**Background**

We are a specialist maker of farm aircraft and sell through dealers who also service them. Our customers are spraying contractors and larger farms. They treat fields that are too wet, too steep or too full of standing crop for a tractor. They need a four-rotor electric crop-spraying drone that carries 50 L, travels on a pick-up truck and is refilled and recharged many times a day at the field's edge.

**Goals**

- Carry 50 L of spray liquid (50 kg).
- Weigh 51.4 kg ready to fly, with battery and an empty tank.
- Run at 68.4 V nominal, to suit our dealers' chargers, and draw no more than 13 kW in a laden hover.
- Empty a full tank at 7 L/min on one charge.
- Spray up to 14 L/min, with droplet size adjustable in flight and fine droplets at 7 L/min.
- Follow the ground, watch for obstacles ahead and give the pilot a forward view after dark.
- Let one person change the battery and fill the tank without tools.

**Constraints**

- Stowed without tools, it fits a space 1.7 m wide, 1.4 m long and 1.25 m high.
- The filler is no higher than 1.0 m above the ground.
- Ground clearance is at least 180 mm, for stubble.
- It survives a laden landing at 3 g.
- It stands rain, dust, crop chemicals and daily washing.
- One control on the aircraft cuts all drives.
- Dealers replace damaged parts with ordinary hand tools.
- We build 400 a year. It is a mid-priced professional machine: cost matters, and so does tooling spread over this volume, but not at the expense of a day's work lost in season.

The designer's answer:

**Lifting 109 kg on 13 kW**

The brief allows 51.4 kg plus 50 kg of liquid. My tally of the pieces comes to about 58.9 kg empty, so I size the drives for 109 kg rather than for the hope. Each rotor then holds 109 × 9.81 / 4 = 267 N.

Power sets the rotor size. Four 1.37 m rotors need 9.2 kW of ideal induced power (267^1.5 / √(2 × 1.225 × 1.48 m²) each). Rotors of 1.2 m would need 10.5 kW, 14 % more, and the battery draw would go from 13 to nearly 15 kW. I take the large ones and put the motors on a 1,600 mm square, which leaves 228 mm between the tip circles.

I estimate 16 N m at 1,740 rpm in a laden hover: 4 × 16 × 182 rad/s = 11.7 kW at the shafts, or 13 kW from the battery at 90 % efficiency. A smaller motor with a gearbox could give that torque, but it adds gears, oil and seals to something that is hosed down every evening. A direct outrunner with a 138 × 25 mm stator is rated at 17 N m and 36 peak. Peak thrust is 580 N a rotor, 2.2 times the take-off weight in all, and takes 35.5 N m at 2,590 rpm. The hover margin is only 6 %, so balance matters.

The rotor runs in two 6003 bearings. The lower one takes the 580 N of thrust; the upper slides on a wave spring. The stator, magnets and blades are bought. Base, cap and shaft are turned, and the hubs are milled.

**Where 50 kg of liquid and a battery go**

The tank belongs in the middle, because its mass changes in flight. A battery laid 150 mm thick under it would lift the lid from 890 mm to 1,040 mm, too high to fill. I stand the battery behind the tank, where it drops in from above. Its 13.5 kg, 255 mm aft, shift the balance by 32 mm at take-off. That gives the rear rotors 4 % more, or 16.6 N m, too near the rated 17 to pass on an estimate.

Two 35 × 70 × 2.5 mm box rails in 6061 and three extruded cross members frame both. Tank and cross members are 3 mm apart, tank and rails likewise. Welding would soften the T6 temper at the joints and make a bent rail a factory repair, so rails, cross members and arm roots are bolted with M8. Plates inside the rails spread the load of the screw heads.

The tank is rotationally moulded in HDPE. A blow mould would make it faster, but 400 a year don't repay one. Its upper part rests on the rails, and no fixing hole passes the wall below the liquid.

**Arms that fold past each other**

Removable arms would mean parting power leads and a wet hose at every field, so the arms fold. The fold pins of a front and a rear arm are about 470 mm apart, yet each motor stands 751 mm beyond its pin. Folded in one plane, the arms would collide. I lean each pin 12° and turn the rear hinges upside down. Over 140° of fold the front motors rise and the rear ones sink by about 0.27 m (751 × sin 12° × cos 12° × (1 − cos 140°)).

Peak thrust bends the hinge with 580 N × 0.751 m = 436 N m. The sleeve's two lugs are 37 mm apart between centres, so each takes 11.8 kN. Across the 36 mm eye, bored 14 and 16 thick, that is 34 MPa, and about 100 at the bore, where A356-T6 yields at 185. The pin fares worse: 6.4 kN from each outer lug at 15.3 mm gives about 580 MPa in a 12 mm pin. It is therefore 420 stainless, hardened to 48 HRC, which yields near 1,300 MPa. Fatigue of pin and lugs is still to be worked out.

Roots and sleeves are investment cast in A356, since milling their curved hollows from solid would waste most of the block, and only the working faces are machined. A lever presses a hardened roller into a notch in a hardened cam. It has one notch for the open arm and one for the folded arm, and a spring catch holds the lever shut. A set screw between the hinge faces takes out the play.

The arm is a bought carbon tube, 50 × 44 mm. Its stress is 74 MPa at the sleeve's mouth (580 N × 625 mm × 25 / 122,800 mm⁴), small for carbon, but the set screw's 6 mm hole raises it by an amount that its maker must confirm. Stiffness is the real question. With about 5 kg at its end, its first mode is near 32 Hz even on a rigid hinge, and a laden hover turns at 29 rev/s. That is close, and a climb passes through it. The pin bends too: at 580 N it adds 1.9 mm at the motor to the tube's 2.8 mm, which brings the mode down to about 25 Hz (32 × √(2.8 / 4.7)), and the hover slows through that as the tank empties. Stiffer fibre would leave the pin's share, so a wider tube and a thicker pin, in larger castings, must lift the arm's mode well above the laden hover; rotor balance and this resonance must be tested early.

Each folded arm lies in a moulded nylon fork with rubber lips. Two 6.5 mm power leads, a signal lead and an 8 mm hose run inside the tube, with loose coils that feed the hinge.

**Droplets under the rotors**

Pressure nozzles on a boom tie droplet size to flow, and a boom has to fold too. I hang a spinning disc under each motor, in the downwash, where disc speed sets the droplets. Throwing 2 L/min from a 90 mm disc at 10,000 rpm takes 0.033 kg/s × 1,047 rad/s × 0.045² = 0.07 N m, and the motor is rated at 0.08. Liquid passes through its hollow spindle and cools it. Two bought 8 L/min diaphragm pumps sit under the tank. At their full 16 L/min the same torque holds only 5,000 rpm, so droplets coarsen at high rates. Each nozzle hangs in a rubber bush and gives way at a knock.

**Standing in stubble**

Two bent 35 × 1.5 mm skids splay 15.5° outward and fore and aft. At 3 g each leg takes 800 N. With a brace across each pair, sideways bending at the brace is 800 N × 96 mm / 1,268 mm³ = 61 MPa, or twice that if one skid lands first.

**Power, assembly and service**

The battery has 18 cells and 30 Ah, and plugs on to a floating connector rated at 350 A and 700 A for 30 s. Hover takes 190 A, and full thrust about 660 A for seconds. A latching tail button works the battery's main switch. Two copper bars feed the four controllers. The control electronics sit under the nose cover, and no hose joint lies in their bay.

The frame is bolted first, then the roots, forks, electronics and landing gear. The tank comes as a unit with its pumps and lid, and is lowered in. The arms arrive finished and are pinned on, followed by the blades, covers and battery. A dealer can change an arm, a nozzle or a skid with hand tools.

**Against the brief**

The model that follows still lacks eight things that hold up its release: wider tubes, stiffer hinges, resized rear stators, a sealing coat in the motors, lock switches, hinge brakes, a level sensor and the remote's stop. Tube, pin and castings have to be sized together, with the forks and pods that fit the tube. The switches need a place where they sense both the open arm and the shut lever, since the lever also shuts on a folded arm. The brakes need a form that fits the hinge.

- Payload: the tank has the room, about 55 L by estimate, but the lift isn't shown. Some 2.4 kg more would bring the rear motors to their rated torque, so their stators must be sized again with the stiffer arms.
- Mass: missed. It is 58.9 kg against 51.4 kg, and the drives are sized for it. The stiffer arms and the hinge brakes will add to it. Shedding 7.5 kg and more has no cheap cure: will the buyer accept the weight and the power it takes, or pay for lighter parts throughout?
- Voltage: met, 18 cells at 3.8 V give 68.4 V.
- Laden hover: calculated at 13.0 kW for the rotors, with nothing in hand; to be tested. It will be missed once the arms are stiffened, by 0.18 kW for each kilogram they gain (1.5 × 13.0 / 109), and the rear motors, at 16.6 of 17 N m, have little left for it. Spraying adds about 0.6 kW (four nozzle motors at 123 W and two pumps at 60 W).
- One tank a charge: 50 L at 7 L/min takes 7.1 min, or 1.6 of 2.05 kWh even at constant full weight; to be tested with climbs and turns.
- Spray rate: the pumps are rated at 16 L/min; flow through the hoses and droplet size are to be tested.
- Terrain, obstacles and night view: a radar altimeter, a forward radar and a camera with two lamps are fitted; to be tested.
- Battery and filling: met without tools. Two quarter-turn latches hold the battery, whose 13.5 kg one person lifts by its handle, and the lid has a hand catch.
- Stowed size: met, about 1.5 × 1.2 × 1.1 m against 1.7 × 1.4 × 1.25 m, from the fold geometry, with the rear blades turned outward.
- Filler height: met, 882 mm at the rim against 1,000.
- Ground clearance: met, 209 mm under the pumps against 180.
- 3 g landing: to be tested. The sum above covers sideways bending at the brace, not the skids' bends or the pinned joints, which must be worked out for one skid landing first.
- Rain, dust, chemicals and washing: to be tested. The lift motors are open to air, and only their bearings' lips and the controllers' potting keep water out; the windings and magnets need a sealing coat, which isn't specified yet.
- One stop control: met by the tail button. While the rotors turn, a hand reaches it only past the blades, so the pilot's remote must stop them too, which isn't in the model yet. Its stop switch needs a hinged guard, against a slip in flight, and must have the flight controller halt every rotor, disc and pump.
- Dealer repair: met for arms, nozzles, blades, skids and covers, which are screwed, pinned or clamped; missed for the motor bearings and hinge bushes, which are pressed in. Motors and sleeves must be stocked complete with them, which makes each repair dearer.
- Cost: not costed; parts, and tooling spread over 400 a year, must be priced before release.

Some weak spots stay. No sensor watches the arm locks, so the pilot must look; switches at each hinge must keep the rotors still until the arm is open and its lever shut. A rear arm must be lowered by hand, because let fall it would break its fork and could crush a hand, and a front arm falls as far when it is opened; a friction brake in every hinge must carry the arm's weight, though lifting an arm then takes at least twice the force. Its grip when wet and worn is to be tested. Nothing measures the tank's level; the flow meter only counts what has left. A level sensor must be added, since a brimful tank holds about 5 kg more than the drives are sized for.

design.py (build123d, millimetres) builds the pieces and their assembly, and ends with product, the parts list, where each made piece names the folder of its shop programs. Its other words: bodies: what moves as one, the first standing still; joins: how the copies of a body hold; joints: a tree, each at 0 in the pose drawn; stops: copies that meet at the end of a range; cables: drawn only; order: each copy with the way it comes from, and how far; show: about six seconds of the product at work; bends: pressed aside as the other moves; carries: the load of its use; yearly: how many are made in a year; spec: the ratings, loads, sizes and flows of such a product; drives: what moves each axis; tools: tool points with their payload; balances: it walks, flies, swims or balances. Part 1 of 5:

FILE: design.py
"""Four-rotor 50 L crop-spraying drone. The nose points to +y; arms 1 to 4 are front right, front left, rear left, rear right."""
import math
from collections import namedtuple
from functools import cache

from build123d import *


# ---------------------------------------------------------------- axes
MOTOR_PITCH, ARM_Z, HINGE_R = 1600, 640, 380
MOTOR_R = MOTOR_PITCH / math.sqrt(2)
ARMS = {1: 45, 2: 135, 3: 225, 4: 315}
HAND = {1: -1, 2: 1, 3: 1, 4: -1}  # 1: left-hand castings
SPIN = {1: 1, 2: -1, 3: 1, 4: -1}  # 1: anticlockwise from above
REAR = (3, 4)
FOLD, LEAN, LIFT = 140, 12, 25  # arm fold, lean of its pin, lift of its lock lever
BLADE_FOLD = (-114.5, 144)  # against the hub, against the other blade
LID_SWING = 110

# ---------------------------------------------------------------- frame
RAIL_W, RAIL_H, RAIL_WALL, RAIL_CORNER, RAIL_OUT = 35, 70, 2.5, 2, 180
RAIL_IN, RAIL_X = RAIL_OUT - RAIL_W, RAIL_OUT - RAIL_W / 2
RAIL_Y = (-408, 370)
FRAME_TOP, FRAME_BOTTOM = ARM_Z + RAIL_H / 2, ARM_Z - RAIL_H / 2
CROSS_Y, CROSS_W, CROSS_WALL, PORT_Z = (195, -165, -344), 24, 2, 25
BACKING, ACCESS_D = (64.4, 24, 5), 13.5  # a plate under each pair of M8 heads leads their 5.5 kN into the rail's corners
WAY_D, ARM_WAYS, NOSE_WAYS, TAIL_WAY = 28, (165, 212), (224, 256), -385  # cable ways in the rails
DECK_T, DECK_EDGE, DECK_Y, DECK_SCREWS = 2.5, 0.4, 183, ((100, 195), (RAIL_X, 355))
TRAY_SCREWS = ((100, -344), (RAIL_X, -380))
COVER_SCREW_Z, NOSE_SCREWS, TAIL_SCREWS = 667, (330, 358), (-380, -400)

# ---------------------------------------------------------------- arm hinge (x along the arm; u, v, w about the pin)
ROOT_H, ROOT_W, ROOT_WALL, ROOT_ROOF, ROOT_FACE, STUB_D = 76, 80, 4, 5, -56, 72
BOX_END, SEAM_X, ROOT_RING_D, LAP_Y, LAP_ROUND = -24, -18, 79, -6, 10  # on the side away from the pin, the box runs on to a flange ring, and the sleeve back to meet it
FLANGE_T, FLANGE_Y, FLANGE_SCREWS, FLANGE_CORNER = 10, (105, 290), (116, 277), 14
PIN_OFFSET, PIN_D, PIN_PLAY, LUG_R = 48, 12, 0.04, 18
CAM_R, CAM_W, NOTCH_W, NOTCH_LIP, LEVER_W, LEVER_GAP = 21, 10, 8.2, 1.5, 20, 11.2
CAM_SEAT, CAM_TAIL, CAM_SCREW_U, CAM_BORE, CAM_RIB = -15, (-49, 5), -44, 12.1, 18  # the hardened cam lies in a slot of the root
# Peak thrust puts 11.8 kN on a sleeve lug: 34 MPa across its eye and 100 at the bore, where A356-T6 yields at 185; a laden hover gives 37 at the bore.
SLEEVE_LUG, ROOT_LUG, LUG_STOCK, SLEEVE_FOOT, ROOT_FOOT, LUG_RELIEF = (10.5, 26.5), (27.6, 40), 0.5, -11.5, -18.5, (-44, -19)  # the lugs' faces are milled down to their foot
JOINT_GAP, STOP_SCREW_Y = 0.6, -30  # a screw bridges the gap and sets the lock free of play
BUSH_D, BUSH_FLANGE, PIN_HEAD, PIN_TAIL, CLIP_D, CLIP_T = 14, (20, 1), (18, 3), 4, 9, 1.1  # ISO 3547 flanged bushes and a DIN 6799 clip
ROLLER_D, ROLLER_U, PIVOT_D, PIVOT_L, PIVOT = 8, 17, 6, 50, (19, 22)
LEVER_TIP, LEVER_NIB, LEVER_SLOT, LEVER_REST, LEVER_BOSSES, STOP_U, PAD_V = 70, 3.5, 26, 6, (6.5, 7.5), (34, 38), -10
SLEEVE_D, SLEEVE_L, SLEEVE_NOSE, LEAD_IN = 72, 126, 62, 0.8
CUFF_D, CUFF_X, CUFF_STEP, CUFF_TAPER, CUFF_FLUTE = 80, (40, 98), 5, 11, (37, 11)  # the flute's floor and width
RECESS_D, RECESS_X = 68, (53, 75)  # the tube bears on a land at each end of its seat
HINGE_BORE, BORE_FLATS, BORE_DEPTH, BORE_LIP = 58, 47, 30, 2.5  # the loom's way through the hinge, with rounded mouths
SADDLE_AT, SADDLE_PAD = (-32, -10), (20, 11)  # x and z of the screw on the root's smooth side, which holds the loom's tie saddle
SEAT_X, SLIT_X, CLAMP_AT, SET_X = 38, 48, (90, -32), 88
CATCH_W, CATCH_T, CATCH_BEND, CATCH_H, CATCH_SCREW = 28, 0.5, 2, 28, (12, 4.5)
CATCH_LINE = ((18, CATCH_T / 2), (CATCH_T / 2, CATCH_T / 2), (CATCH_T / 2, CATCH_H + 5), (5.25, CATCH_H + 12))
CATCH_WINDOW = (CATCH_H - 6.8, CATCH_H + 0.3, LEVER_W + 1.5)  # the lever's nib stands through it, under a square edge, until a thumb pulls the tab back
# Carbon tube of 135 GPa: on a rigid hinge the arm's first mode is 32 Hz, and a laden hover is 29 turns a second
TUBE_D, TUBE_WALL, TUBE_END, DRAIN_R, DRAIN_ANGLE = 50, 3, -20, 918, 110
TUBE_START = HINGE_R + SEAT_X
TUBE_L = round(MOTOR_R + TUBE_END - TUBE_START)
FORK_X, FORK_Y, FORK_T, FORK_EAR, FORK_TIP, MOUTH_R, HORN, HORN_ROUND, ASLANT = 189, 160, 18, 16, 154, 28.5, 43.5, 24, 21
FORK_TOE, FORK_FLANGE, FORK_RIB, FORK_GUSSET = (30, 16.5), (-8, 44), 2.2, 26  # a screw on a thick washer holds the toe down when the fork stops the arm
LIP_L, LIP_WALL, LIP_BEAD, LIP_GRIP = 7, 2, 3, 0.2  # rubber lips on the horns brake the folding tube and close the mouth behind it
AERIAL_AT, AERIAL_PAD = (206, 216), 3
SLACK_X, SLACK_R, SLACK_TURNS = (480, 880), 17, 4  # 185 mm of slack lie loose along the tube's wall; the fold draws 90, and the sleeved loom pushes them back

# ---------------------------------------------------------------- pod and motor (from the point where rotor and arm axes meet)
MOUNT_X, MOUNT_WALL, TABLE_Z, TABLE_T, TABLE_W = (-122, 30), 2.5, 36, 3.5, 82
EAR_Y, EAR_Z, FOOT_Z, FOOT_W, FOOT_T, MOUNT_SLIT = 8, -33.5, -44.5, 42, 5, 2
MOUNT_CLAMPS, MOUNT_SET, LEAD_X, LEAD_D, HOSE_WAY = (-108, -45), -60, -102, 22, 20
LEAD_BUSH = (19, LEAD_D + 0.3, 17)  # lines the leads' hole in mount and tube
MOTOR_SCREWS = [(x, y) for x in (-20, 20) for y in (-34, 34)]
FOOT_GAP, FOOT_CUT = (-100, -23), -39.2  # the foot is milled away between the shell's screws and the nozzle's
ESC_X, ESC_H, ESC_SCREWS = (-148, -84), 41, [(x, y) for x in (-114, -92) for y in (-34, 34)]
ESC_FINS, ESC_CAP, ESC_HOOD = (13, 6, 3.5, 10), (11, 39, 7), (52, 9, 32)  # count, pitch, gap and depth; thickness, height and chamfer; width, depth and height
SHELL_WALL, SHELL_OPENING, SHELL_SEAM, SHELL_FLANK, SHELL_EDGE = 2.5, 64, 0.2, 118, 5
SHELL_ROWS = ((FOOT_Z - SHELL_WALL, 72, 37, -128), (33, 86, 51, -152), (56, 75, 40, -141))  # floor, crease and top: height, radius of the nose, half width and end of the neck
SCOOP_X, SCOOP_Z, SCOOP_DEPTH, SCOOP_LEAN, SCOOP_BLENDS = (-94, 50), (-29, -15), 12, 35, (6, 4)  # the relief low on the flanks
SHELL_WINDOW, SHOULDER_END = ((-97, MOUNT_X[1] + 1.5), FOOT_W + 4), ESC_X[1] + 3
HEEL_SCREW, SHOULDER_POST, SIDE_SCREW = (-111, 15), (-66, 34), (6, 28)
BASE_D, BASE_T, SHOULDER_D, SHOULDER_Z, SPIGOT_D, BASE_TOP = 90, 8, 64, 70, 44, 96
BASE_NECK, BASE_NECK_Z = 48, (TABLE_Z + BASE_T, 53)
BEARING, LOW_BEARING, LAND_D, LAND_L, WAIST_D = (17, 35, 10), 52, 30, 2, 23  # 6003-2RS with C3 clearance
SEAT_D, FLOAT_D, WAVE = 34.985, 35.015, (28, 34.5, 1.5)  # the lower outer ring is pressed in (M7) and takes the thrust; the upper one slides (H7) on a wave spring
STATOR_D, STATOR_Z, STATOR_SCREW_R, SPIDER_T = 138, (67, 92), 27, 6
MOTOR_D, RING_WALL, RING_Z, CAP_TOP, RIM_SCREW_Z, RIM_SCREWS = 152, 2.5, (58, 104), 114, 99, 8
SKIRT_Z, SKIRT_WALL, DISH_Z, BOSS_D, BOSS_Z, NOSE_D = 94, 3, 110.5, 50, 102, 22
VENTS, VENT_Z, VENT_D, VENT_DEPTH = 16, (106.5, 110.5), 18, 6.2
AIR_HOLES, AIR_D, AIR_R = 8, 22, 54  # over the windings
SHAFT_D, SHAFT_HEAD, SPACER = 17.005, (24, 4), (17.5, 22)  # k5 in the bearings
HUB_L, HUB_W, HUB_T, HUB_TOP_T, BLADE_PIVOT, BLADE_ROOT, BLADE_SLEEVE = 128, 46, 15, 8, 42, (40, 16), 14
HUB_SCREWS = [(x, y) for x in (-14, 14) for y in (-14, 14)]
BLADE_Z = CAP_TOP + HUB_T + 1 + BLADE_ROOT[1] / 2
BLADE_SPRING, SLEEVE_SPIGOT = (14.2, 28, 0.8, 1.2), 2  # DIN 2093 C 28, pressed from 1.8 to 1.2 high: 730 N, which vary by a sixth over the stack's tolerance
HUB_TOP_Z = BLADE_Z + BLADE_ROOT[1] / 2 + 1 + BLADE_SPRING[3]
# from the pivot: station, chord, thickness, pitch, leading edge ahead and above
BLADE_ROWS = ((8, 35, 12, 0, 17, 0), (28, 42, 12, 4, 20, 0.5), (52, 72, 12, 17, 26, 5), (82, 98, 11, 18, 31, 7), (130, 114, 10, 19, 35, 8), (200, 112, 9, 19, 35, 8),
              (300, 98, 8, 15, 32, 9), (400, 82, 6, 12, 28, 9), (490, 67, 5, 10, 22, 7), (560, 54, 4, 9, 15, 2), (612, 39, 3, 8, 4, -8), (644, 16, 2, 7, -12, -20))

# ---------------------------------------------------------------- nozzle (on the same axis)
POST, PILLAR_SIZE, CAGE, CAGE_T, CAGE_HOLE = 17, (3.2, 5, 25), (44, 44, 5), 2, 28
POST_Z = FOOT_Z - PILLAR_SIZE[2] - CAGE_T
DAMPER_D, DAMPER_LIP = 38, (31, 2)
DAMPER_GRIP, DAMPER_NECK = 1.2, CAGE_HOLE + 0.6  # squeezed between stalk and flange, the rubber holds the nozzle against its motor's torque
STALK_D, STALK_WALL, STALK_Z, STALK_THREAD, SPIGOT_L, RUN_OUT = 22, 1.5, (-161, -58), 20, 13, (18.6, 4)  # M20 x 1 in both ends
STALK_HEAD, STALK_HEAD_BORE = (32, 3), 17  # wider than the flange's hole, so that the nozzle can't drop out
VALVE_X, VALVE_D, VALVE_L, VALVE_NECK, NOZZLE_LEAD_X = -2.2, 12, 30, 9, 6
VALVE_SNAP, VALVE_BARB, VALVE_PORT = 1.5, 9, (8.2, 14)  # a barb above and a push-in port below, both for 8 x 6 hose
STALK_BUSH = (3.1, 4.2, 7)  # lines the lead's hole in the stalk's head
NOZZLE_D, NOZZLE_TOP, NOZZLE_FLOOR, NOZZLE_EAR, SHROUD_D, SHROUD_Z, NOZZLE_WALL = 40, -193, -232, 23, 85, -242, 2.5
SHROUD_BOSS = (27, 8, -222)  # radius at which it stands, diameter, top
SPINNER_D, SPINNER_L, SPINNER_SCREW, SPINDLE_D, FEED_D, FEED_Z, SEAL_D, SEAL_T = 33, 39, 10.5, 10, 4.5, -240, 14, 3  # the liquid runs through the hollow spindle and cools the motor
NIPPLE, BARB_D, BARB_BORE, BARB_L = (6.6, 11), 9, 6.5, 14  # for 8 x 6 and 12 x 8 hose
DISC_D, DISC_Z, DISC_RIM, DISC_HUB, DISC_TEETH, DISC_SHAFT = 90, -267, -256, (-257, -249), 36, 5

# ---------------------------------------------------------------- landing gear
LEG_D, LEG_WALL, LEG_BEND, LEG_SPLAY, LEG_Y = 35, 1.5, 80, 15.5, 308
FOOT_D, FOOT_BORE, FOOT_L, FOOT_Y = 56, 34, 60, 330
SOCKET_D, SOCKET_L, SOCKET_DEPTH, SOCKET_PIN, SOCKET_SCREW = 42, 56, 34, 15, 9
BRACE_D, BRACE_WALL, COLLAR_Z, COLLAR_H, COLLAR_WALL, COLLAR_PIVOT, COLLAR_GAP, COLLAR_EAR, COLLAR_SET = 20, 1.5, 380, 14, 4, 28, 6.8, 4.5, 105
END_D, END_CUP, END_SEAT, END_PIN, TONGUE = 24, (10, 36), 14, 26, (16, 5.8, 6)
SPLAY = math.tan(math.radians(LEG_SPLAY))
SOCKET_LEAN = math.degrees(math.atan(SPLAY * math.sqrt(2)))

# ---------------------------------------------------------------- tank, lid and pumps
TANK_Y, TANK_WALL, TANK_ROUND = 15, 3, 9
BELLY, BELLY_ROWS = (142, 165, 32, 32), ((307, 25), (332, 0), (750, 0))  # half width, half length, corner cuts; heights and insets
SUMP, SUMP_Z = (110, 100, 26, 26), 287
SUMP_ROWS = ((SUMP_Z, 54), (313, 0))
CHANNEL, CHANNEL_TOP = (72, 10), 630  # width of its floor and depth, in the rear face
BEAD, BEAD_Z = (14, 6), (410, 530)  # they stiffen the sides
CHEST, CHEST_Y, CHEST_ROWS = (218, 178, 102, 52), 6, ((FRAME_TOP, 31), (716, 0), (797, 0), (843, 28))
NECK, NECK_TOP, FILLER = (282, 188, 24), 881.5, (248, 154, 12)
LID, LID_Z, LID_WALL, LID_DISH = (294, 200, 29), (872, 890), 3, (232, 138, 14, 5)
GASKET, GASKET_D, GASKET_WALL, GASKET_RIB = (264, 170, 15), 7.5, 1.2, (7, 1.8, 4.2)  # a hollow seal between two ribs, squeezed to 5.5 by 35 N at the catch
BREATHER_Y, BREATHER_D = 40, 12
LID_HINGE_X, LID_HINGE_W, LID_PIN, LID_PIN_L, LID_REACH, KNUCKLE_R, NECK_SCREW_Z, NECK_SCREW_X = 73, 40, 4, 50, 7, 4.5, 856, 12
HINGE_BOSS, HINGE_BOSS_Z, HINGE_SCREW, LID_REST = (52, 35), 865, (11, -9), 13  # the open lid rests on the knuckle's tail, so high up its wall
LID_AXIS = TANK_Y - LID[1] / 2 - LID_REACH
LID_NIBS, LID_NIB = (-12, 0, 12), (2.2, 4.5, 13)  # three ribs stand through the catch's window
LID_CATCH_W, LID_CATCH_T, LID_CATCH_LINE = 44, 0.4, ((0.2, -7), (0.2, 7), (2.9, 9.7), (2.9, 34), (8.9, 42))
LID_CATCH_WINDOW = (LID_Z[0] - NECK_SCREW_Z - 1.5, LID_Z[0] - NECK_SCREW_Z + LID_NIB[2] + 0.1, 30)
NUT_D, NUT_FLANGE, OUTLET_D = 8, 3, 32  # sealed rivet nuts in the neck, above the liquid
INSERT_D, INSERT_L, INSERT_PITCH, INSERT_COLLAR = 10, 12, 2, (12, 1)  # the inserts cut their own thread
POCKET_D, POCKET_L = 8.4, 15  # blind, so that no fixing hole passes the wall below the liquid
TANK_SHOULDER, TANK_PLAY_D, TANK_WASHER = (6, 10), 7.5, (5.3, 15, 2)  # shoulder screws in grommets, and wide holes under thick DIN 7349 washers, let the tank be 1.5 % off
TEE_D, TEE_BORE, TEE_END, DRAIN_CAP = 34, 28, -66, (36, 9)
SUCTION_HOSE, HOSE_CLIP = (8.6, 12.6, 30), (12.2, 13.4, 6)  # bore, outside and length
TANK_SCREWS, METER_AT, METER_SCREW, METER_PORT = (-55, 80), 440, 41, 18
PLATE, PLATE_T, PLATE_SCREWS, PUMP_FEET = (124, 184), 3, (34, 24), ((52, 58), (52, 84))
PLATE_Z = SUMP_Z - INSERT_COLLAR[1] - PLATE_T
PUMP_Z, PUMP_HEAD, PUMP_END = 248, (48, 94), 163

# ---------------------------------------------------------------- battery, covers and electronics
BATTERY, BATTERY_Y, BATTERY_Z, LEDGE_X = (273, 150), -255, (415, 763), 144
BATTERY_DECK, CHEEK, CHEEK_T, PILLAR, HANDLE = 745, ((136.5, 750), (121, 763), (113, 763), (70, 745)), 14, (87, 120, 30), (20, 7, 757)
PLUG_STEPS, PLUG_RIBS, GAUGE = ((124, 749), (76, 754), (52, 757)), (24, 38, 49, 60), (30, 20, 3)  # width and top of each step over the plug
LATCH, LATCH_X, LATCH_BASE, LATCH_SCREW, LATCH_TURN = (39, 14, 5), 157, (20, 36, 3), 12, 90  # quarter-turn latches over the battery's ledges
GUIDE, GUIDE_TOP, GUIDE_SCREW_Z = (12, 28, 74), 667, 14
GUIDE_TAPER, FUNNEL, TAPER_ANGLE = 5, 5, 30  # the guides' tips and the mouths of the battery's slots catch it from 10 mm aside
POWER_SOCKET, SOCKET_BODY, POWER_SCREW, POLE_X = (120, 24, 24), 88, 52, 22
POLE, PILOT, PLUG_PIN, LEAD_Z = (18, 4, 22), (10, 6, 12), (38, 6, 28), 9  # the guide pins enter first, the pilot contacts last
COVER_WALL, COVER_DRAFT = 2.5, 1
COVER_HALF = RAIL_OUT + COVER_WALL + 1.3
NOSE_Y, NOSE_L, NOSE_H, ROOT_NOTCH, PANEL = 186, 264, 189, (110, 74), (94, 108, 14)
TAIL_Y, TAIL_L, TAIL_H, TAIL_R, TAIL_EDGE, TAIL_SILL = -358, 112, 138, 60, 8, ((-48, 6), (-112, 26))
TAIL_SLOPE, TAIL_SCOOP, TAIL_VENT = 10, (50, 90, 7), (18, 8)
TAIL_APRON, TAIL_WINDOW, SEAL_W, TAIL_SEAL_T, NOSE_SEAL_T = 58, (35, 85), 8, 5, 6  # foam seals between covers and frame, squeezed by a third
TRAY_ROWS, TRAY_KNEE, TRAY_RISE = ((-DECK_T, 0.7, 22), (28, 0.1, 0)), -54, 9  # height, inset of the sides and of the tail; the floor rises behind its knee
TRAY_RIM, TRAY_LIP, PANEL_TAB = 0.8, (236, 12), 58  # the lip's width and inset
TRAY_Y, PANEL_T, PANEL_SCREW, PANEL_RIB, BUTTON, BUTTON_Z, BUTTON_D = -334, 2, (19, 17), 3.5, (37, 40), 60, 22
BAR, BAR_Y, BAR_Z, BAR_POST, BAR_STUDS = (220, 16, 5), (-370, -400), 14, 100, (-66, -44, 10, 44, 66)
BARRIER, BARREL_X = (184, 2.6, 28), 9  # a rib between the two poles
POWER_BOARD, POWER_Y, POWER_Z, POWER_SCREWS = (190, 44), -433, 15, [(x, y) for x in (-89, 89) for y in (-16, 16)]
HUB_BOARD, HUB_Y, HUB_Z, HUB_BOARD_SCREWS = (190, 60), 308, 5.5, [(s * x, t * y) for x, y in ((89, 24), (11, 13)) for s in (-1, 1) for t in (-1, 1)]
BOARD_CORNER = 3
POWER_PLUGS = {"J1": (0, 14), "J2": (-72, 14), "J3": (72, 14), "J4": (74, -12), "J5": (-82, -3)}
HUB_PLUGS = {"J1": (78, 0), "J2": (70, -20), "J3": (-70, -20), "J4": (-50, -20), "J5": (50, -20), "J6": (0, 21), "J7": (-34, 21), "J8": (34, 21), "J9": (-60, 20), "J10": (60, 21),
             "J11": (-22, -21), "J12": (22, -21), "J13": (0, -21), "J15": (-78, 0), "J16": (-58, 0), "J17": (20, 21)}
SPLITTER_AT, SPLITTER_SCREW, RISER_X, BOX_Y, BOX_X, DROP_AT, GROMMETS = (60, 240), 19, 110, 376, 104, (0, 240), (WAY_D, 10, 14)
TERRAIN, TERRAIN_Y, TERRAIN_SCREW = (80, 44, 14), 300, 34
RADAR_Y, RADAR_SCREW, CAMERA_Y, CAMERA_Z, STRAP, STRAP_T, STRAP_SCREW, CAMERA_WAY = 436, 34, 412, 557, (36, 16), 2, 7, (34, 412)

PITCH = {2.5: 0.45, 3: 0.5, 4: 0.7, 5: 0.8, 6: 1, 8: 1.25, 20: 1}
CLEAR = {2.5: 2.9, 3: 3.4, 4: 4.5, 5: 5.5, 6: 6.6, 8: 9}
X, Y, Z = Vector(1, 0, 0), Vector(0, 1, 0), Vector(0, 0, 1)
BOTH = (1, -1)
UP = (Align.CENTER, Align.CENTER, Align.MIN)


# ================================================================ features
Drilled = namedtuple("Drilled", "at along d depth thread blind sink ream", defaults=(False, False, 0, False))


def sin(degrees):
    return math.sin(math.radians(degrees))


def cos(degrees):
    return math.cos(math.radians(degrees))


def tan(degrees):
    return math.tan(math.radians(degrees))


def polar(r, degrees):
    return r * cos(degrees), r * sin(degrees)


def point(place, *xyz):
    return (place * Pos(*xyz)).position


def way(place, direction):
    return point(place, *direction) - place.position


def facing(at, direction):
    return Plane(origin=at, z_dir=direction).location


def plain(at, along, d, depth, **more):
    return Drilled(Vector(at), Vector(along).normalized(), d, depth, **more)


def tapped(at, along, m, depth, blind=False):
    return plain(at, along, m, depth, thread=True, blind=blind)


def mirrored(holes, hand):
    flip = lambda v: Vector(v.X, hand * v.Y, v.Z)
    return [h._replace(at=flip(h.at), along=flip(h.along)) for h in holes]


def drill(holes):
    """Cuts holes in the part in hand. A blind thread has three pitches of core hole below it."""
    cutters = []
    for h in holes:
        plane = Plane(origin=h.at, z_dir=h.along)
        cutters.append(Solid.make_cylinder(h.d / 2, h.depth, plane))
        if h.blind:
            cutters.append(Solid.make_cylinder(round(h.d - PITCH[h.d], 1) / 2, h.depth + 3 * PITCH[h.d], plane))
        if h.sink:
            cutters.append(Solid.make_cone(h.sink / 2, 0, h.sink / 2, plane))
    add(cutters, mode=Mode.SUBTRACT)


def block(x, y, z, mode=Mode.ADD):
    """A box between two values on each axis."""
    with Locations((min(x), min(y), min(z))):
        Box(abs(x[1] - x[0]), abs(y[1] - y[0]), abs(z[1] - z[0]), align=Align.MIN, mode=mode)


def rod(at, along, d, length, d_end=None, mode=Mode.ADD):
    with Locations(facing(at, along)):
        if d_end is None:
            Cylinder(d / 2, length, align=UP, mode=mode)
        else:
            Cone(d / 2, d_end / 2, length, align=UP, mode=mode)


def outline(points, plane=Plane.XY, radius=0):
    with BuildSketch(plane) as sketch:
        with BuildLine():
            Polyline(*points, close=True)
        make_face()
        if radius:
            fillet(sketch.vertices(), radius)
    return Sketch([f if f.normal_at().dot(plane.z_dir) > 0 else -f for f in sketch.sketch.faces()])


def rounded(w, h, r, z=0, at=(0, 0), plane=Plane.XY):
    with BuildSketch(plane.offset(z)) as sketch:
        with Locations(at):
            RectangleRounded(w, h, r)
    return sketch.sketch


def turned(points, mode=Mode.ADD):
    """Revolves a profile of (radius, z) about z. A third number rounds that corner."""
    profile = outline([p[:2] for p in points], Plane.XZ).face()
    for r, z, radius in (p for p in points if len(p) == 3):
        profile = profile.fillet_2d(radius, profile.vertices().sort_by_distance((r, 0, z))[:1])
    revolve(profile, Axis.Z, mode=mode)


def strip(line, thickness, radius, plane):
    """The section of a bent strip, from its middle line and inner bend radius."""
    with BuildSketch(plane) as sketch:
        with BuildLine():
            FilletPolyline(*line, radius=radius + thickness / 2)
        trace(line_width=thickness)
    return sketch.sketch


def window(low, high, width):
    """An opening in the upright leg of a strip."""
    return rounded(width, high - low, 0.5, at=(0, (low + high) / 2), plane=Plane.YZ)


def tube(d, wall, length, holes=()):
    with BuildPart() as part:
        Cylinder(d / 2, length, align=UP)
        Cylinder(d / 2 - wall, length, align=UP, mode=Mode.SUBTRACT)
        if holes:
            drill(holes)
    return part.part


def drilled(moulding, holes):
    with BuildPart() as part:
        add(moulding)
        drill(holes)
    return part.part


def handed(part, hand):
    with BuildPart() as other:
        add(part)
        if hand < 0:
            mirror(about=Plane.XZ, mode=Mode.REPLACE)
    return other.part


# ================================================================ places of the axes
def arm_at(k):
    return Pos(0, 0, ARM_Z) * Rot(0, 0, ARMS[k])


def root_at(k):
    """The rear hinges are the front ones upside down: the front arms fold back and up, the rear arms forward and down."""
    return arm_at(k) * Pos(HINGE_R, 0, 0) * Rot(180 * (k in REAR), 0, 0)


def pin_frame(hand=1):
    return Rot(0, LEAN, 0) * Rot(180 * (hand < 0), 0, 0) * Pos(0, PIN_OFFSET, 0)


def hinge_at(k):
    return root_at(k) * pin_frame(HAND[k])


def pod_at(k):
    return arm_at(k) * Pos(MOTOR_R, 0, 0)


def hub_at(k):
    return pod_at(k) * Rot(0, 0, 90)


def leg_way(sx, sy):
    return Vector(sx * SPLAY, sy * SPLAY, -1).normalized()


def on_leg(sx, sy, z):
    return Vector(sx * (RAIL_X + (FRAME_BOTTOM - z) * SPLAY), sy * (LEG_Y + (FRAME_BOTTOM - z) * SPLAY), z)


def socket_at(sx, sy):
    return Pos(on_leg(sx, sy, FRAME_BOTTOM)) * Rot(0, 0, math.degrees(math.atan2(-sy, -sx))) * Rot(0, SOCKET_LEAN, 0) * Pos(0, 0, -SOCKET_L)


def collar_at(sx, sy):
    up = -leg_way(sx, sy)
    return Plane(origin=on_leg(sx, sy, COLLAR_Z), x_dir=-sx * (X - up * up.X), z_dir=up).location


def brace_end_at(sx, sy):
    collar = collar_at(sx, sy)
    return Plane(origin=point(collar, COLLAR_PIVOT, 0, 0), x_dir=way(collar, Y), z_dir=-sx * X).location


CORNERS = ((1, 1), (-1, 1), (-1, -1), (1, -1))
BRACE_L = round(2 * (brace_end_at(1, 1).position.X - END_SEAT), 1)


# ================================================================ frame
def rail_walls(side):
    """Holes through the outer wall, the inner wall and the top or bottom. side 1: the right rail, whose outer wall is at +x."""
    return (lambda y, z, d: plain((side * RAIL_W / 2, y, z), -side * X, d, RAIL_WALL + 1),
            lambda y, z, d: plain((-side * RAIL_W / 2, y, z), side * X, d, RAIL_WALL + 1),
            lambda up, x, y, d: plain((side * x, y, up * RAIL_H / 2), -up * Z, d, RAIL_WALL + 1))


def rail_seats(side):
    """The holes that take a rivet nut or a grommet; the walls are too thin to tap."""
    outer, inner, flat = rail_walls(side)
    flush = lambda holes: [h._replace(sink=h.d + 1) for h in holes]
    return {"M4": flush([outer(y, COVER_SCREW_Z - ARM_Z, 6) for y in NOSE_SCREWS + TAIL_SCREWS] + [flat(-1, 0, y, 6) for _, y in (DECK_SCREWS[1], TRAY_SCREWS[1])]
                        + [flat(1, LATCH_X - RAIL_X, BATTERY_Y + s * LATCH_SCREW, 6) for s in BOTH]),
            "M5": flush([inner(BATTERY_Y, s * GUIDE_SCREW_Z, 7) for s in BOTH]), "tank": [inner(y, 0, GROMMETS[1]) for y in TANK_SCREWS],
            "ways": [outer(end * y, 0, WAY_D) for end in BOTH for y in ARM_WAYS] + [inner(y, 0, WAY_D) for y in (*NOSE_WAYS, TAIL_WAY)]}


def rail_holes(side):
    outer, inner, flat = rail_walls(side)
    holes = [h for seats in rail_seats(side).values() for h in seats]
    for y in CROSS_Y:  # each screw bears on its backing plate at one wall and is reached through the other
        holes += [h for s in BOTH for h in (inner(y, s * PORT_Z, CLEAR[8]), outer(y, s * PORT_Z, ACCESS_D))]
    for end in BOTH:
        holes += [h for y in FLANGE_SCREWS for s in BOTH for h in (outer(end * y, s * PORT_Z, CLEAR[8]), inner(end * y, s * PORT_Z, ACCESS_D))]
        holes += [flat(up, a * SOCKET_SCREW, end * LEG_Y + b * SOCKET_SCREW, d) for a, b in CORNERS for up, d in ((-1, CLEAR[5]), (1, 9.5))]
    holes += [outer(y, 0, 11) for y in TANK_SCREWS]
    return holes


def make_rail(side):
    with BuildPart() as rail:
        section = Plane.XZ.offset(-RAIL_Y[1])
        extrude(rounded(RAIL_W, RAIL_H, RAIL_CORNER, plane=section), RAIL_Y[1] - RAIL_Y[0])
        block((RAIL_WALL - RAIL_W / 2, RAIL_W / 2 - RAIL_WALL), RAIL_Y, (RAIL_WALL - RAIL_H / 2, RAIL_H / 2 - RAIL_WALL), Mode.SUBTRACT)
        drill(rail_holes(side))
    return rail.part


def make_right_rail():
    return make_rail(1)


def make_left_rail():
    return make_rail(-1)


BACKING_HOLES = [plain((s * PORT_Z, 0, 0), Z, CLEAR[8], BACKING[2]) for s in BOTH]


def backing_outline():
    return rounded(*BACKING[:2], 2)


def make_backing_plate():
    with BuildPart() as plate:
        extrude(backing_outline(), BACKING[2])
        drill(BACKING_HOLES)
    return plate.part


CROSS_HOLES = [tapped((s * RAIL_IN, 0, z * PORT_Z), -s * X, 8, 22) for s, z in CORNERS]
CROSS_HOLES += [tapped((s * x, 0, z * RAIL_H / 2), -z * Z, 4, RAIL_H / 2 - PORT_Z - 2.5) for s in BOTH for x, z in ((DECK_SCREWS[0][0], -1), (POWER_SCREW, 1))]


def cross_section():
    with BuildSketch(Plane.YZ) as section:
        RectangleRounded(CROSS_W, RAIL_H, 2)
        RectangleRounded(CROSS_W - 2 * CROSS_WALL, RAIL_H - 2 * CROSS_WALL, 1, mode=Mode.SUBTRACT)
        with GridLocations(0, 2 * (PORT_Z + 1.5), 1, 2):
            RectangleRounded(13, 16, 5)
        with GridLocations(0, 2 * PORT_Z, 1, 2):
            Circle(round(8 - PITCH[8] + 0.01, 1) / 2, mode=Mode.SUBTRACT)  # screw ports
    return section.sketch


def make_cross_member():
    with BuildPart() as member:
        extrude(cross_section(), RAIL_IN, both=True)
        drill(CROSS_HOLES)
    return member.part


RISERS = [(s * RISER_X, y) for s in BOTH for y in NOSE_WAYS]
DECK_HOLES = [plain((s * x, y, 0), -Z, CLEAR[4], DECK_T) for s in BOTH for x, y in (*DECK_SCREWS, (RADAR_SCREW, RADAR_Y), (STRAP_SCREW, CAMERA_Y), (TERRAIN_SCREW, TERRAIN_Y))]
DECK_HOLES += [plain((s * SPLITTER_AT[0], SPLITTER_AT[1] + j * SPLITTER_SCREW, 0), -Z, CLEAR[4], DECK_T) for s, j in CORNERS]
DECK_HOLES += [plain((*at, 0), -Z, d, DECK_T) for spots, d in zip(([DROP_AT], [CAMERA_WAY], RISERS), GROMMETS) for at in spots]
DECK_DRILLED = [plain((x, HUB_Y + y, 0), -Z, 4.2, DECK_T) for x, y in HUB_BOARD_SCREWS]
NOSE_PLAN = ((COVER_HALF, 190), (118, 257), (52, NOSE_L - 2))


def deck_outline():
    """It laps under the rails and closes the bay, clears the leg sockets, and is as wide as the nose cover in front of them."""
    half = [(RAIL_IN + 5, DECK_Y), (RAIL_IN + 5, LEG_Y - 24), (RAIL_X - 24, LEG_Y - 12), (RAIL_X - 24, LEG_Y + 12), (RAIL_X - 6, LEG_Y + 30), (COVER_HALF + 1, LEG_Y + 30),
            *((x + 1, NOSE_Y + y + 3) for x, y in NOSE_PLAN)]
    return outline(half + [(-x, y) for x, y in half[::-1]], radius=6)


def make_deck():
    with BuildPart() as deck:  # 5052 sheet
        extrude(deck_outline(), -DECK_T)
        chamfer(deck.faces().filter_by(Plane.XY).edges(), DECK_EDGE)
        drill(DECK_HOLES + DECK_DRILLED)
    return deck.part


# ================================================================ arm hinge
def corner(x, y, z=0):
    """A point x outboard and y ahead of the aircraft's middle, as the left front root has it."""
    return Vector((x + y) / math.sqrt(2) - HINGE_R, (x - y) / math.sqrt(2), z)


OUTBOARD = Vector(1, 1, 0).normalized()
PIN_PLANE = Plane(pin_frame())
JOINT_FACE = Plane(origin=(0, 0, 0), z_dir=PIN_PLANE.x_dir)
SLEEVE_FACE = JOINT_FACE.offset(JOINT_GAP)
AERIAL_Z = ROOT_H / 2 + AERIAL_PAD
FLANGE_HOLES = [tapped(corner(RAIL_OUT, y, s * PORT_Z), OUTBOARD, 8, FLANGE_T) for y in FLANGE_SCREWS for s in BOTH]
FORK_THREADS = [tapped(corner(FORK_X + x, FORK_Y + y, -ROOT_H / 2), Z, 5, ROOT_ROOF + 2) for x, y in ((0, FORK_EAR), (0, -FORK_EAR), FORK_TOE)]
ROOT_HOLES = FORK_THREADS + [tapped(corner(*AERIAL_AT, s * AERIAL_Z), -s * Z, 8, AERIAL_PAD + ROOT_ROOF + 1) for s in BOTH]  # open on the rear roots, as drains
CAM_THREAD = tapped(point(pin_frame(), CAM_SCREW_U, CAM_SEAT, 0), -Y, 5, PIN_OFFSET + CAM_SEAT - BORE_FLATS / 2)
SADDLE_HOLE = plain((SADDLE_AT[0], -ROOT_W / 2, SADDLE_AT[1]), Y, CLEAR[5], (ROOT_W - BORE_FLATS) / 2)
ROOT_HOLES += [CAM_THREAD, SADDLE_HOLE]
NOTCH_R, NOTCH_START = math.hypot(ROLLER_U - PIVOT[0], PIVOT[1]), math.degrees(math.atan2(-PIVOT[1], ROLLER_U - PIVOT[0]))
CAM_SLOT = CAM_W + 0.6


def about_pin(u, v, w, mode=Mode.ADD):
    """A box between two values on each axis of the pin's frame."""
    with Locations(pin_frame()):
        block(u, v, w, mode)


def loom_way(start, end):
    with BuildPart() as bore:
        with BuildSketch(Plane.YZ.offset(start)) as section:
            Circle(HINGE_BORE / 2)
            Rectangle(BORE_FLATS, 2 * HINGE_BORE, mode=Mode.INTERSECT)
            fillet(section.vertices().filter_by(lambda v: abs(abs(v.X) - BORE_FLATS / 2) < 0.01), 8)
        extrude(amount=end - start)
    return bore.part


def round_mouth(part, plane):
    fillet(part.faces().filter_by(plane).sort_by_distance(plane.origin)[0].inner_wires()[0].edges(), BORE_LIP)


def lap_room(gap=0.0):
    """Where the sleeve laps past the pin; its round corner leads the lugs' load into the root's box."""
    with BuildPart() as room:
        block((SEAM_X + gap, 30), (-ROOT_W / 2, LAP_Y - gap), (-ROOT_H, ROOT_H))
        fillet(room.edges().filter_by(Axis.Z).sort_by_distance((SEAM_X, LAP_Y, 0))[0], LAP_ROUND - gap)
    return room.part


def root_room():
    (x, z), (long, high) = SADDLE_AT, SADDLE_PAD
    with BuildPart() as room:
        extrude(rounded(ROOT_W - 2 * ROOT_WALL, ROOT_H - 2 * ROOT_ROOF, 5, BOX_END - 5, plane=Plane.YZ), -240)
        block((ROOT_FACE - 7, 0), (-4, ROOT_W), (-ROOT_H, ROOT_H), Mode.SUBTRACT)
        fillet(room.edges().filter_by(lambda edge: edge.bounding_box().min.X > ROOT_FACE - 8), 3)
        block((x - long / 2, 0), (-ROOT_W, -BORE_FLATS / 2), (z - high / 2, z + high / 2), Mode.SUBTRACT)
        add(loom_way(ROOT_FACE - 8, 20))
    return room.part


@cache
def root_casting(stock=0):
    """The left root as cast, with stock on the face that meets the rail."""
    with BuildPart() as root:
        back = (RAIL_OUT + FLANGE_T / 2) * math.sqrt(2) - HINGE_R
        heel = back + FLANGE_T / math.sqrt(2) + ROOT_W / 2 + 3  # a web fills the sharp angle behind the flange
        plan = [(back - ROOT_W / 2, ROOT_W / 2), (back + ROOT_W / 2 + 6, -ROOT_W / 2 - 6), (heel + 3, -ROOT_W / 2 - 6), (heel + 3, -ROOT_W / 2),
                (BOX_END, -ROOT_W / 2), (BOX_END, 3), (ROOT_FACE, 3), (ROOT_FACE, ROOT_W / 2)]
        extrude(outline(plan), ROOT_H / 2, both=True)
        fillet(root.edges().filter_by(Axis.Z).filter_by(lambda edge: edge.center().X > ROOT_FACE - 0.1 and abs(edge.center().Y) > 5), 2)
        flange = Plane(origin=corner(RAIL_OUT - stock, sum(FLANGE_Y) / 2), x_dir=(1, -1, 0), z_dir=OUTBOARD)
        extrude(rounded(FLANGE_Y[1] - FLANGE_Y[0], RAIL_H, FLANGE_CORNER, plane=flange), FLANGE_T + stock)
        rod(corner(*AERIAL_AT, -AERIAL_Z), Z, 18, 2 * AERIAL_Z)
        rod((ROOT_FACE, 0, 0), X, STUB_D, 80)
        with BuildPart() as ring:
            rod((BOX_END - 3, 0, 0), X, ROOT_RING_D, SEAM_X - BOX_END + 3)
            chamfer(ring.edges().filter_by(GeomType.CIRCLE), 1)
            split(bisect_by=Plane.ZX.offset(8), keep=Keep.BOTTOM)
        split(bisect_by=JOINT_FACE, keep=Keep.BOTTOM)
        add(root_room(), mode=Mode.SUBTRACT)
        round_mouth(root, JOINT_FACE)
        for s in BOTH:  # the sleeve's lugs pass here
            about_pin((LUG_RELIEF[0], 5), (LUG_RELIEF[1], 0), (s * CAM_RIB / 2, s * ROOT_LUG[0]), Mode.SUBTRACT)
        with BuildPart() as lugs:
            with BuildSketch(PIN_PLANE.offset(ROOT_LUG[0] - LUG_STOCK), PIN_PLANE.offset(-ROOT_LUG[1] - LUG_STOCK)):
                Circle(LUG_R)
                Polygon((0, 0), polar(LUG_R, 150), (-36, -20), (-44, -PIN_OFFSET), (0, -PIN_OFFSET), align=None)
            extrude(amount=ROOT_LUG[1] - ROOT_LUG[0] + 2 * LUG_STOCK)
            rod((ROOT_FACE, 0, 0), X, STUB_D - 4, 80, mode=Mode.SUBTRACT)
        add(lap_room(), mode=Mode.SUBTRACT)
    return root.part


def make_root(hand):
    with BuildPart() as root:
        add(root_casting())
        for s in BOTH:
            for face, way_out in zip(ROOT_LUG, (-1, 1)):
                about_pin((LUG_RELIEF[0] + 4, 2 * LUG_R), (ROOT_FOOT, 2 * LUG_R), (s * face, s * (face + 2 * way_out * LUG_STOCK)), Mode.SUBTRACT)
        with BuildSketch(Plane(pin_frame() * Pos(0, CAM_SEAT, 0) * Rot(-90, 0, 0))):
            SlotCenterToCenter(-2 * CAM_TAIL[0], CAM_SLOT)
        extrude(amount=10, mode=Mode.SUBTRACT)
        drill([plain(point(pin_frame(), 0, 0, ROOT_LUG[1]), -PIN_PLANE.z_dir, PIN_D, 2 * ROOT_LUG[1]), *FLANGE_HOLES, *ROOT_HOLES])
    return handed(root.part, hand)


def make_left_root():
    return make_root(1)


def make_right_root():
    return make_root(-1)


CAM_HOLE = plain((CAM_SCREW_U, CAM_SEAT + CAM_TAIL[1], 0), -Y, CLEAR[5], CAM_TAIL[1])


def cam_outline(stock=0.0):
    """Notches for the open and the folded arm; their flanks curve about the lever's pivot, so that no load lifts it, and their round lips draw the arm home."""
    end, thick = CAM_TAIL
    with BuildSketch() as sketch:
        Circle(CAM_R)
        Polygon((end, CAM_SEAT), (0, CAM_SEAT), (0, 0), (-CAM_R, 0), (-CAM_R, -5), (-CAM_R - 4, CAM_SEAT + thick + 1.5), (CAM_SCREW_U + 6, CAM_SEAT + thick), (end, CAM_SEAT + thick), align=None)
        with Locations((0, CAM_SEAT)):
            Rectangle(4 * CAM_R, CAM_R, align=(Align.CENTER, Align.MAX), mode=Mode.SUBTRACT)
        for angle in (0, FOLD):
            with BuildLine(mode=Mode.PRIVATE) as path:
                CenterArc(Vector(PIVOT).rotate(Axis.Z, angle), NOTCH_R, NOTCH_START + angle, LIFT)
            SlotArc(path.line.edge(), NOTCH_W - 2 * stock, mode=Mode.SUBTRACT)
        mouths = [Vector(polar(CAM_R, angle)) for angle in (0, FOLD)]
        fillet(sketch.vertices().filter_by(lambda v: abs(Vector(v).length - CAM_R) < 0.01 and min((Vector(v) - at).length for at in mouths) < NOTCH_W), NOTCH_LIP)
    return sketch.sketch


def make_lock_cam():
    with BuildPart() as cam:  # 48 HRC: the roller presses with 1,400 MPa at the motor's peak torque
        extrude(cam_outline(), CAM_W / 2, both=True)
        Hole(CAM_BORE / 2)
        drill([CAM_HOLE])
    return cam.part


def make_loom_saddle():
    with BuildPart() as saddle:
        extrude(rounded(20, 9, 2), 7)
        for s in BOTH:
            block((s * 4.5, s * 8), (-6, 6), (2, 4), Mode.SUBTRACT)
        Hole(2.5)
    return saddle.part


SLEEVE_FIT, MOUNT_FIT = TUBE_D + 0.02, TUBE_D + 0.1  # the stiff sleeve is bored G7 for the ground h7 tube; the mount's thin ring closes further
CATCH_AT = Pos(LEVER_TIP, PAD_V, 0) * Rot(-90, 0, 0)
CLAMP_SEAT, CLAMP_THREAD = -9, 13
SLEEVE_PIVOTS = [plain(point(pin_frame(), *at, SLEEVE_LUG[1]), -PIN_PLANE.z_dir, d - 0.02, 2 * SLEEVE_LUG[1], ream=True) for at, d in (((0, 0), BUSH_D), (PIVOT, PIVOT_D))]
SLEEVE_HOLES = [plain((*CLAMP_AT, CLAMP_SEAT), Z, CLEAR[5], -CLAMP_SEAT), tapped((*CLAMP_AT, 0), Z, 5, CLAMP_THREAD, blind=True),
                tapped((SET_X, 0, CUFF_D / 2), -Z, 6, 17), tapped((SEAM_X + JOINT_GAP, STOP_SCREW_Y, 0), X, 5, 12, blind=True)]
SLEEVE_HOLES += [tapped(point(pin_frame() * CATCH_AT, CATCH_SCREW[0], s * CATCH_SCREW[1], 0), -Y, 3, 7, blind=True) for s in BOTH]


def sleeve_room():
    with BuildPart() as room:
        rod((-60, 0, 0), X, BORE_FLATS - 1, SLEEVE_L + 120)
        add(loom_way(-60, BORE_DEPTH))
    return room.part

@cache
def sleeve_casting():
    with BuildPart() as sleeve:
        r, (start, end) = SLEEVE_D / 2, CUFF_X
        revolve(outline([(-20, 0), (SLEEVE_L, 0), (SLEEVE_L, SLEEVE_NOSE / 2 - 1), (SLEEVE_L - 1, SLEEVE_NOSE / 2), (end + CUFF_TAPER, SLEEVE_NOSE / 2 + 0.5), (end, CUFF_D / 2),
                         (start, CUFF_D / 2), (start - CUFF_STEP, r), (-20, r)]), Axis.X)
        split(bisect_by=SLEEVE_FACE, keep=Keep.TOP)
        add(sleeve_room(), mode=Mode.SUBTRACT)
        round_mouth(sleeve, SLEEVE_FACE)
        with BuildPart():
            rod((SEAM_X + JOINT_GAP, 0, 0), X, SLEEVE_D, -2 * SEAM_X)
            add(sleeve_room(), mode=Mode.SUBTRACT)
            add(lap_room(JOINT_GAP), mode=Mode.INTERSECT)
        with BuildPart() as lugs:
            with BuildSketch(PIN_PLANE.offset(SLEEVE_LUG[0]), PIN_PLANE.offset(-SLEEVE_LUG[1] - LUG_STOCK)):
                Circle(LUG_R)
                with Locations(PIVOT):
                    Circle(7)
                Polygon((JOINT_GAP, -PIN_OFFSET), (STOP_U[1], -PIN_OFFSET), (STOP_U[1], LEVER_REST), *(tuple(Vector(PIVOT) + polar(7, a))[:2] for a in (50, 117)), polar(LUG_R, 117), (JOINT_GAP, 0), align=None)
            extrude(amount=SLEEVE_LUG[1] - SLEEVE_LUG[0] + LUG_STOCK)
            pad_end = LEVER_TIP + CATCH_LINE[0][0]  # a web between the lugs, the lever's stop, and the pad for its catch
            web = [(JOINT_GAP, -PIN_OFFSET), (pad_end, -PIN_OFFSET), (pad_end, PAD_V), (STOP_U[1], PAD_V), (STOP_U[1], LEVER_REST), (STOP_U[0], LEVER_REST), (STOP_U[0], PAD_V), (JOINT_GAP, PAD_V - 3)]
            extrude(outline(web, PIN_PLANE), SLEEVE_LUG[0], both=True)
            rod((-20, 0, 0), X, SLEEVE_D - 4, SLEEVE_L + 20, mode=Mode.SUBTRACT)
        rod(point(pin_frame(), 0, 0, -CAM_W / 2 - 1), PIN_PLANE.z_dir, 2 * CAM_R + 2, CAM_W + 2, mode=Mode.SUBTRACT)
        extrude(rounded(26, 14, 1, 0, (0, -CAM_R), PIN_PLANE), CAM_W / 2 + 1, both=True, mode=Mode.SUBTRACT)  # ends the wall bluntly where the cam breaks through
        block((SLIT_X, SLEEVE_L), (-SLEEVE_D, 0), (-1.5, 1.5), Mode.SUBTRACT)
        block((CUFF_X[0] - CUFF_STEP, CLAMP_AT[0] - 5), (-SLEEVE_D, -CUFF_FLUTE[0]), (-CUFF_FLUTE[1], 1.5), Mode.SUBTRACT)
        block((CLAMP_AT[0] - 5, CLAMP_AT[0] + 5), (-SLEEVE_D, CLAMP_AT[1] + 4.6), (-SLEEVE_D, CLAMP_SEAT), Mode.SUBTRACT)  # for the clamp screw's head
        about_pin((STOP_U[1], SLEEVE_L), (PAD_V, 0), (-CUFF_D, CUFF_D), Mode.SUBTRACT)
    return sleeve.part


def make_sleeve(hand):
    with BuildPart() as sleeve:
        add(sleeve_casting())
        rod((SEAT_X, 0, 0), X, SLEEVE_FIT, SLEEVE_L, mode=Mode.SUBTRACT)  # 50 mm arm tube
        rod((RECESS_X[0], 0, 0), X, RECESS_D, RECESS_X[1] - RECESS_X[0], mode=Mode.SUBTRACT)
        rod((SLEEVE_L, 0, 0), -X, SLEEVE_FIT + 2 * LEAD_IN, LEAD_IN, SLEEVE_FIT, Mode.SUBTRACT)
        for s in BOTH:
            about_pin((-2 * LUG_R, STOP_U[1] + 1), (SLEEVE_FOOT, 2 * LUG_R), (s * SLEEVE_LUG[1], s * (SLEEVE_LUG[1] + 2 * LUG_STOCK)), Mode.SUBTRACT)
        drill(SLEEVE_PIVOTS + SLEEVE_HOLES)
    return handed(sleeve.part, hand)


def make_left_sleeve():
    return make_sleeve(1)


def make_right_sleeve():
    return make_sleeve(-1)


PIN_GROOVE = (-ROOT_LUG[1] - CLIP_T - 0.3, -ROOT_LUG[1] - 0.1)
PIN_RELIEF, RELIEF_D = (ROOT_LUG[1] - CLIP_T - 0.2, ROOT_LUG[1]), PIN_D - 0.6
PIN_PROFILE = [((PIN_D - PIN_PLAY) / 2 - 0.8, -ROOT_LUG[1] - PIN_TAIL), ((PIN_D - PIN_PLAY) / 2, -ROOT_LUG[1] - PIN_TAIL + 0.8), ((PIN_D - PIN_PLAY) / 2, ROOT_LUG[1]),
               (PIN_HEAD[0] / 2, ROOT_LUG[1]), (PIN_HEAD[0] / 2, ROOT_LUG[1] + PIN_HEAD[1])]


def make_hinge_pin():
    with BuildPart() as pin:
        turned([(0, PIN_PROFILE[0][1]), *PIN_PROFILE, (0, PIN_PROFILE[-1][1])])
        for d, (low, high) in ((CLIP_D, PIN_GROOVE), (RELIEF_D, PIN_RELIEF)):
            turned([(d / 2, low), (PIN_D, low), (PIN_D, high), (d / 2, high)], Mode.SUBTRACT)
    return pin.part


def make_hinge_bush():
    r, (flange, thick) = BUSH_D / 2, BUSH_FLANGE
    with BuildPart() as bush:
        turned([(PIN_D / 2, SLEEVE_LUG[0]), (r - 0.4, SLEEVE_LUG[0]), (r, SLEEVE_LUG[0] + 0.8), (r, SLEEVE_LUG[1]), (flange / 2, SLEEVE_LUG[1]), (flange / 2, SLEEVE_LUG[1] + thick),
                (PIN_D / 2 + 0.5, SLEEVE_LUG[1] + thick), (PIN_D / 2, SLEEVE_LUG[1] + thick - 0.5)])
    return bush.part


LEVER_HOLES = [plain((*PIVOT, LEVER_W / 2), -Z, PIVOT_D + 0.03, LEVER_W, ream=True), plain((ROLLER_U, 0, LEVER_W / 2), -Z, ROLLER_D - 0.02, LEVER_W, ream=True)]


def lever_outline():
    tip, (head, toe) = PAD_V + CATCH_H, LEVER_BOSSES
    with BuildSketch() as sketch:
        with BuildLine():
            CenterArc(PIVOT, head, 78, 102)
            Line((PIVOT[0] - head, PIVOT[1]), (ROLLER_U - toe, 0))
            CenterArc((ROLLER_U, 0), toe, 180, 180)
            RadiusArc((ROLLER_U + toe, 0), (ROLLER_U + toe + LEVER_REST, LEVER_REST), LEVER_REST)
            Polyline((ROLLER_U + toe + LEVER_REST, LEVER_REST), (LEVER_TIP - 3, LEVER_REST), (LEVER_TIP + LEVER_NIB, tip - 1.5), (LEVER_TIP + LEVER_NIB, tip),
                     (LEVER_TIP - 6, tip), Vector(PIVOT) + polar(head, 78))
        make_face()
    return sketch.sketch


def make_lock_lever():
    with BuildPart() as lever:
        extrude(lever_outline(), LEVER_W / 2, both=True)
        block((0, LEVER_SLOT), (-20, 40), (-LEVER_GAP / 2, LEVER_GAP / 2), Mode.SUBTRACT)
        drill(LEVER_HOLES)
    return lever.part


CATCH_HOLES = [plain((CATCH_SCREW[0], s * CATCH_SCREW[1], 1), -Z, CLEAR[3], 2) for s in BOTH]


def make_catch():
    with BuildPart() as catch:
        extrude(strip(CATCH_LINE, CATCH_T, CATCH_BEND, Plane.XZ), CATCH_W / 2, both=True)
        extrude(window(*CATCH_WINDOW), 10, both=True, mode=Mode.SUBTRACT)
        drill(CATCH_HOLES)
    return catch.part


TUBE_AT = Pos(TUBE_START, 0, 0) * Rot(0, 90, 0)  # its own -x is up
TUBE_HOLES = [plain((-TUBE_D / 2, 0, SET_X - SEAT_X), X, 6.1, TUBE_D), plain((*polar(TUBE_D / 2, DRAIN_ANGLE), DRAIN_R - TUBE_START), polar(-1, DRAIN_ANGLE), 8, 5)]
TUBE_HOLES += [plain((-TUBE_D / 2, 0, MOTOR_R + x - TUBE_START), X, d, 8) for x, d in ((MOUNT_SET, 6.1), (LEAD_X, LEAD_D))]


def make_arm_tube():
    with BuildPart() as arm:
        add(tube(TUBE_D, TUBE_WALL, TUBE_L))
        chamfer(arm.edges().filter_by(GeomType.CIRCLE), LEAD_IN)
        drill(TUBE_HOLES)
    return arm.part


def folded_tube():
    """Where the folded front left arm crosses its fork, outboard of and above the fork's foot."""
    folded = hinge_at(2) * Rot(0, 0, FOLD) * pin_frame().inverse()
    start, along = folded.position, way(folded, X)
    at = start + along * ((-FORK_Y - start.Y) / along.Y)
    return -at.X - FORK_X, at.Z - ARM_Z - ROOT_H / 2


FORK_MOUTH = (round(folded_tube()[0] + 1.5, 1), round(folded_tube()[1] - 1.4, 1))  # the tube swings in from a little below its seat
FORK_HOLES = [plain((x, 6, s * z), -Y, CLEAR[5], 7) for x, z in ((0, FORK_EAR), FORK_TOE) for s in BOTH]  # one toe hole serves on a left root, the other on a right one
FORK_RIBS = [Pos(36 + 22 * j, 60) * Rot(0, 0, -18) for j in range(3)]
FORK_FOOT, FORK_ROUND, FORK_FLARE = 4.4, 0.6, FORK_T / 2 * tan(ASLANT)  # the folded tube passes aslant
FORK_SEAT, TOE_SEAT = FORK_FOOT - 0.16, FORK_FOOT - 0.12  # the flange thins with its draft
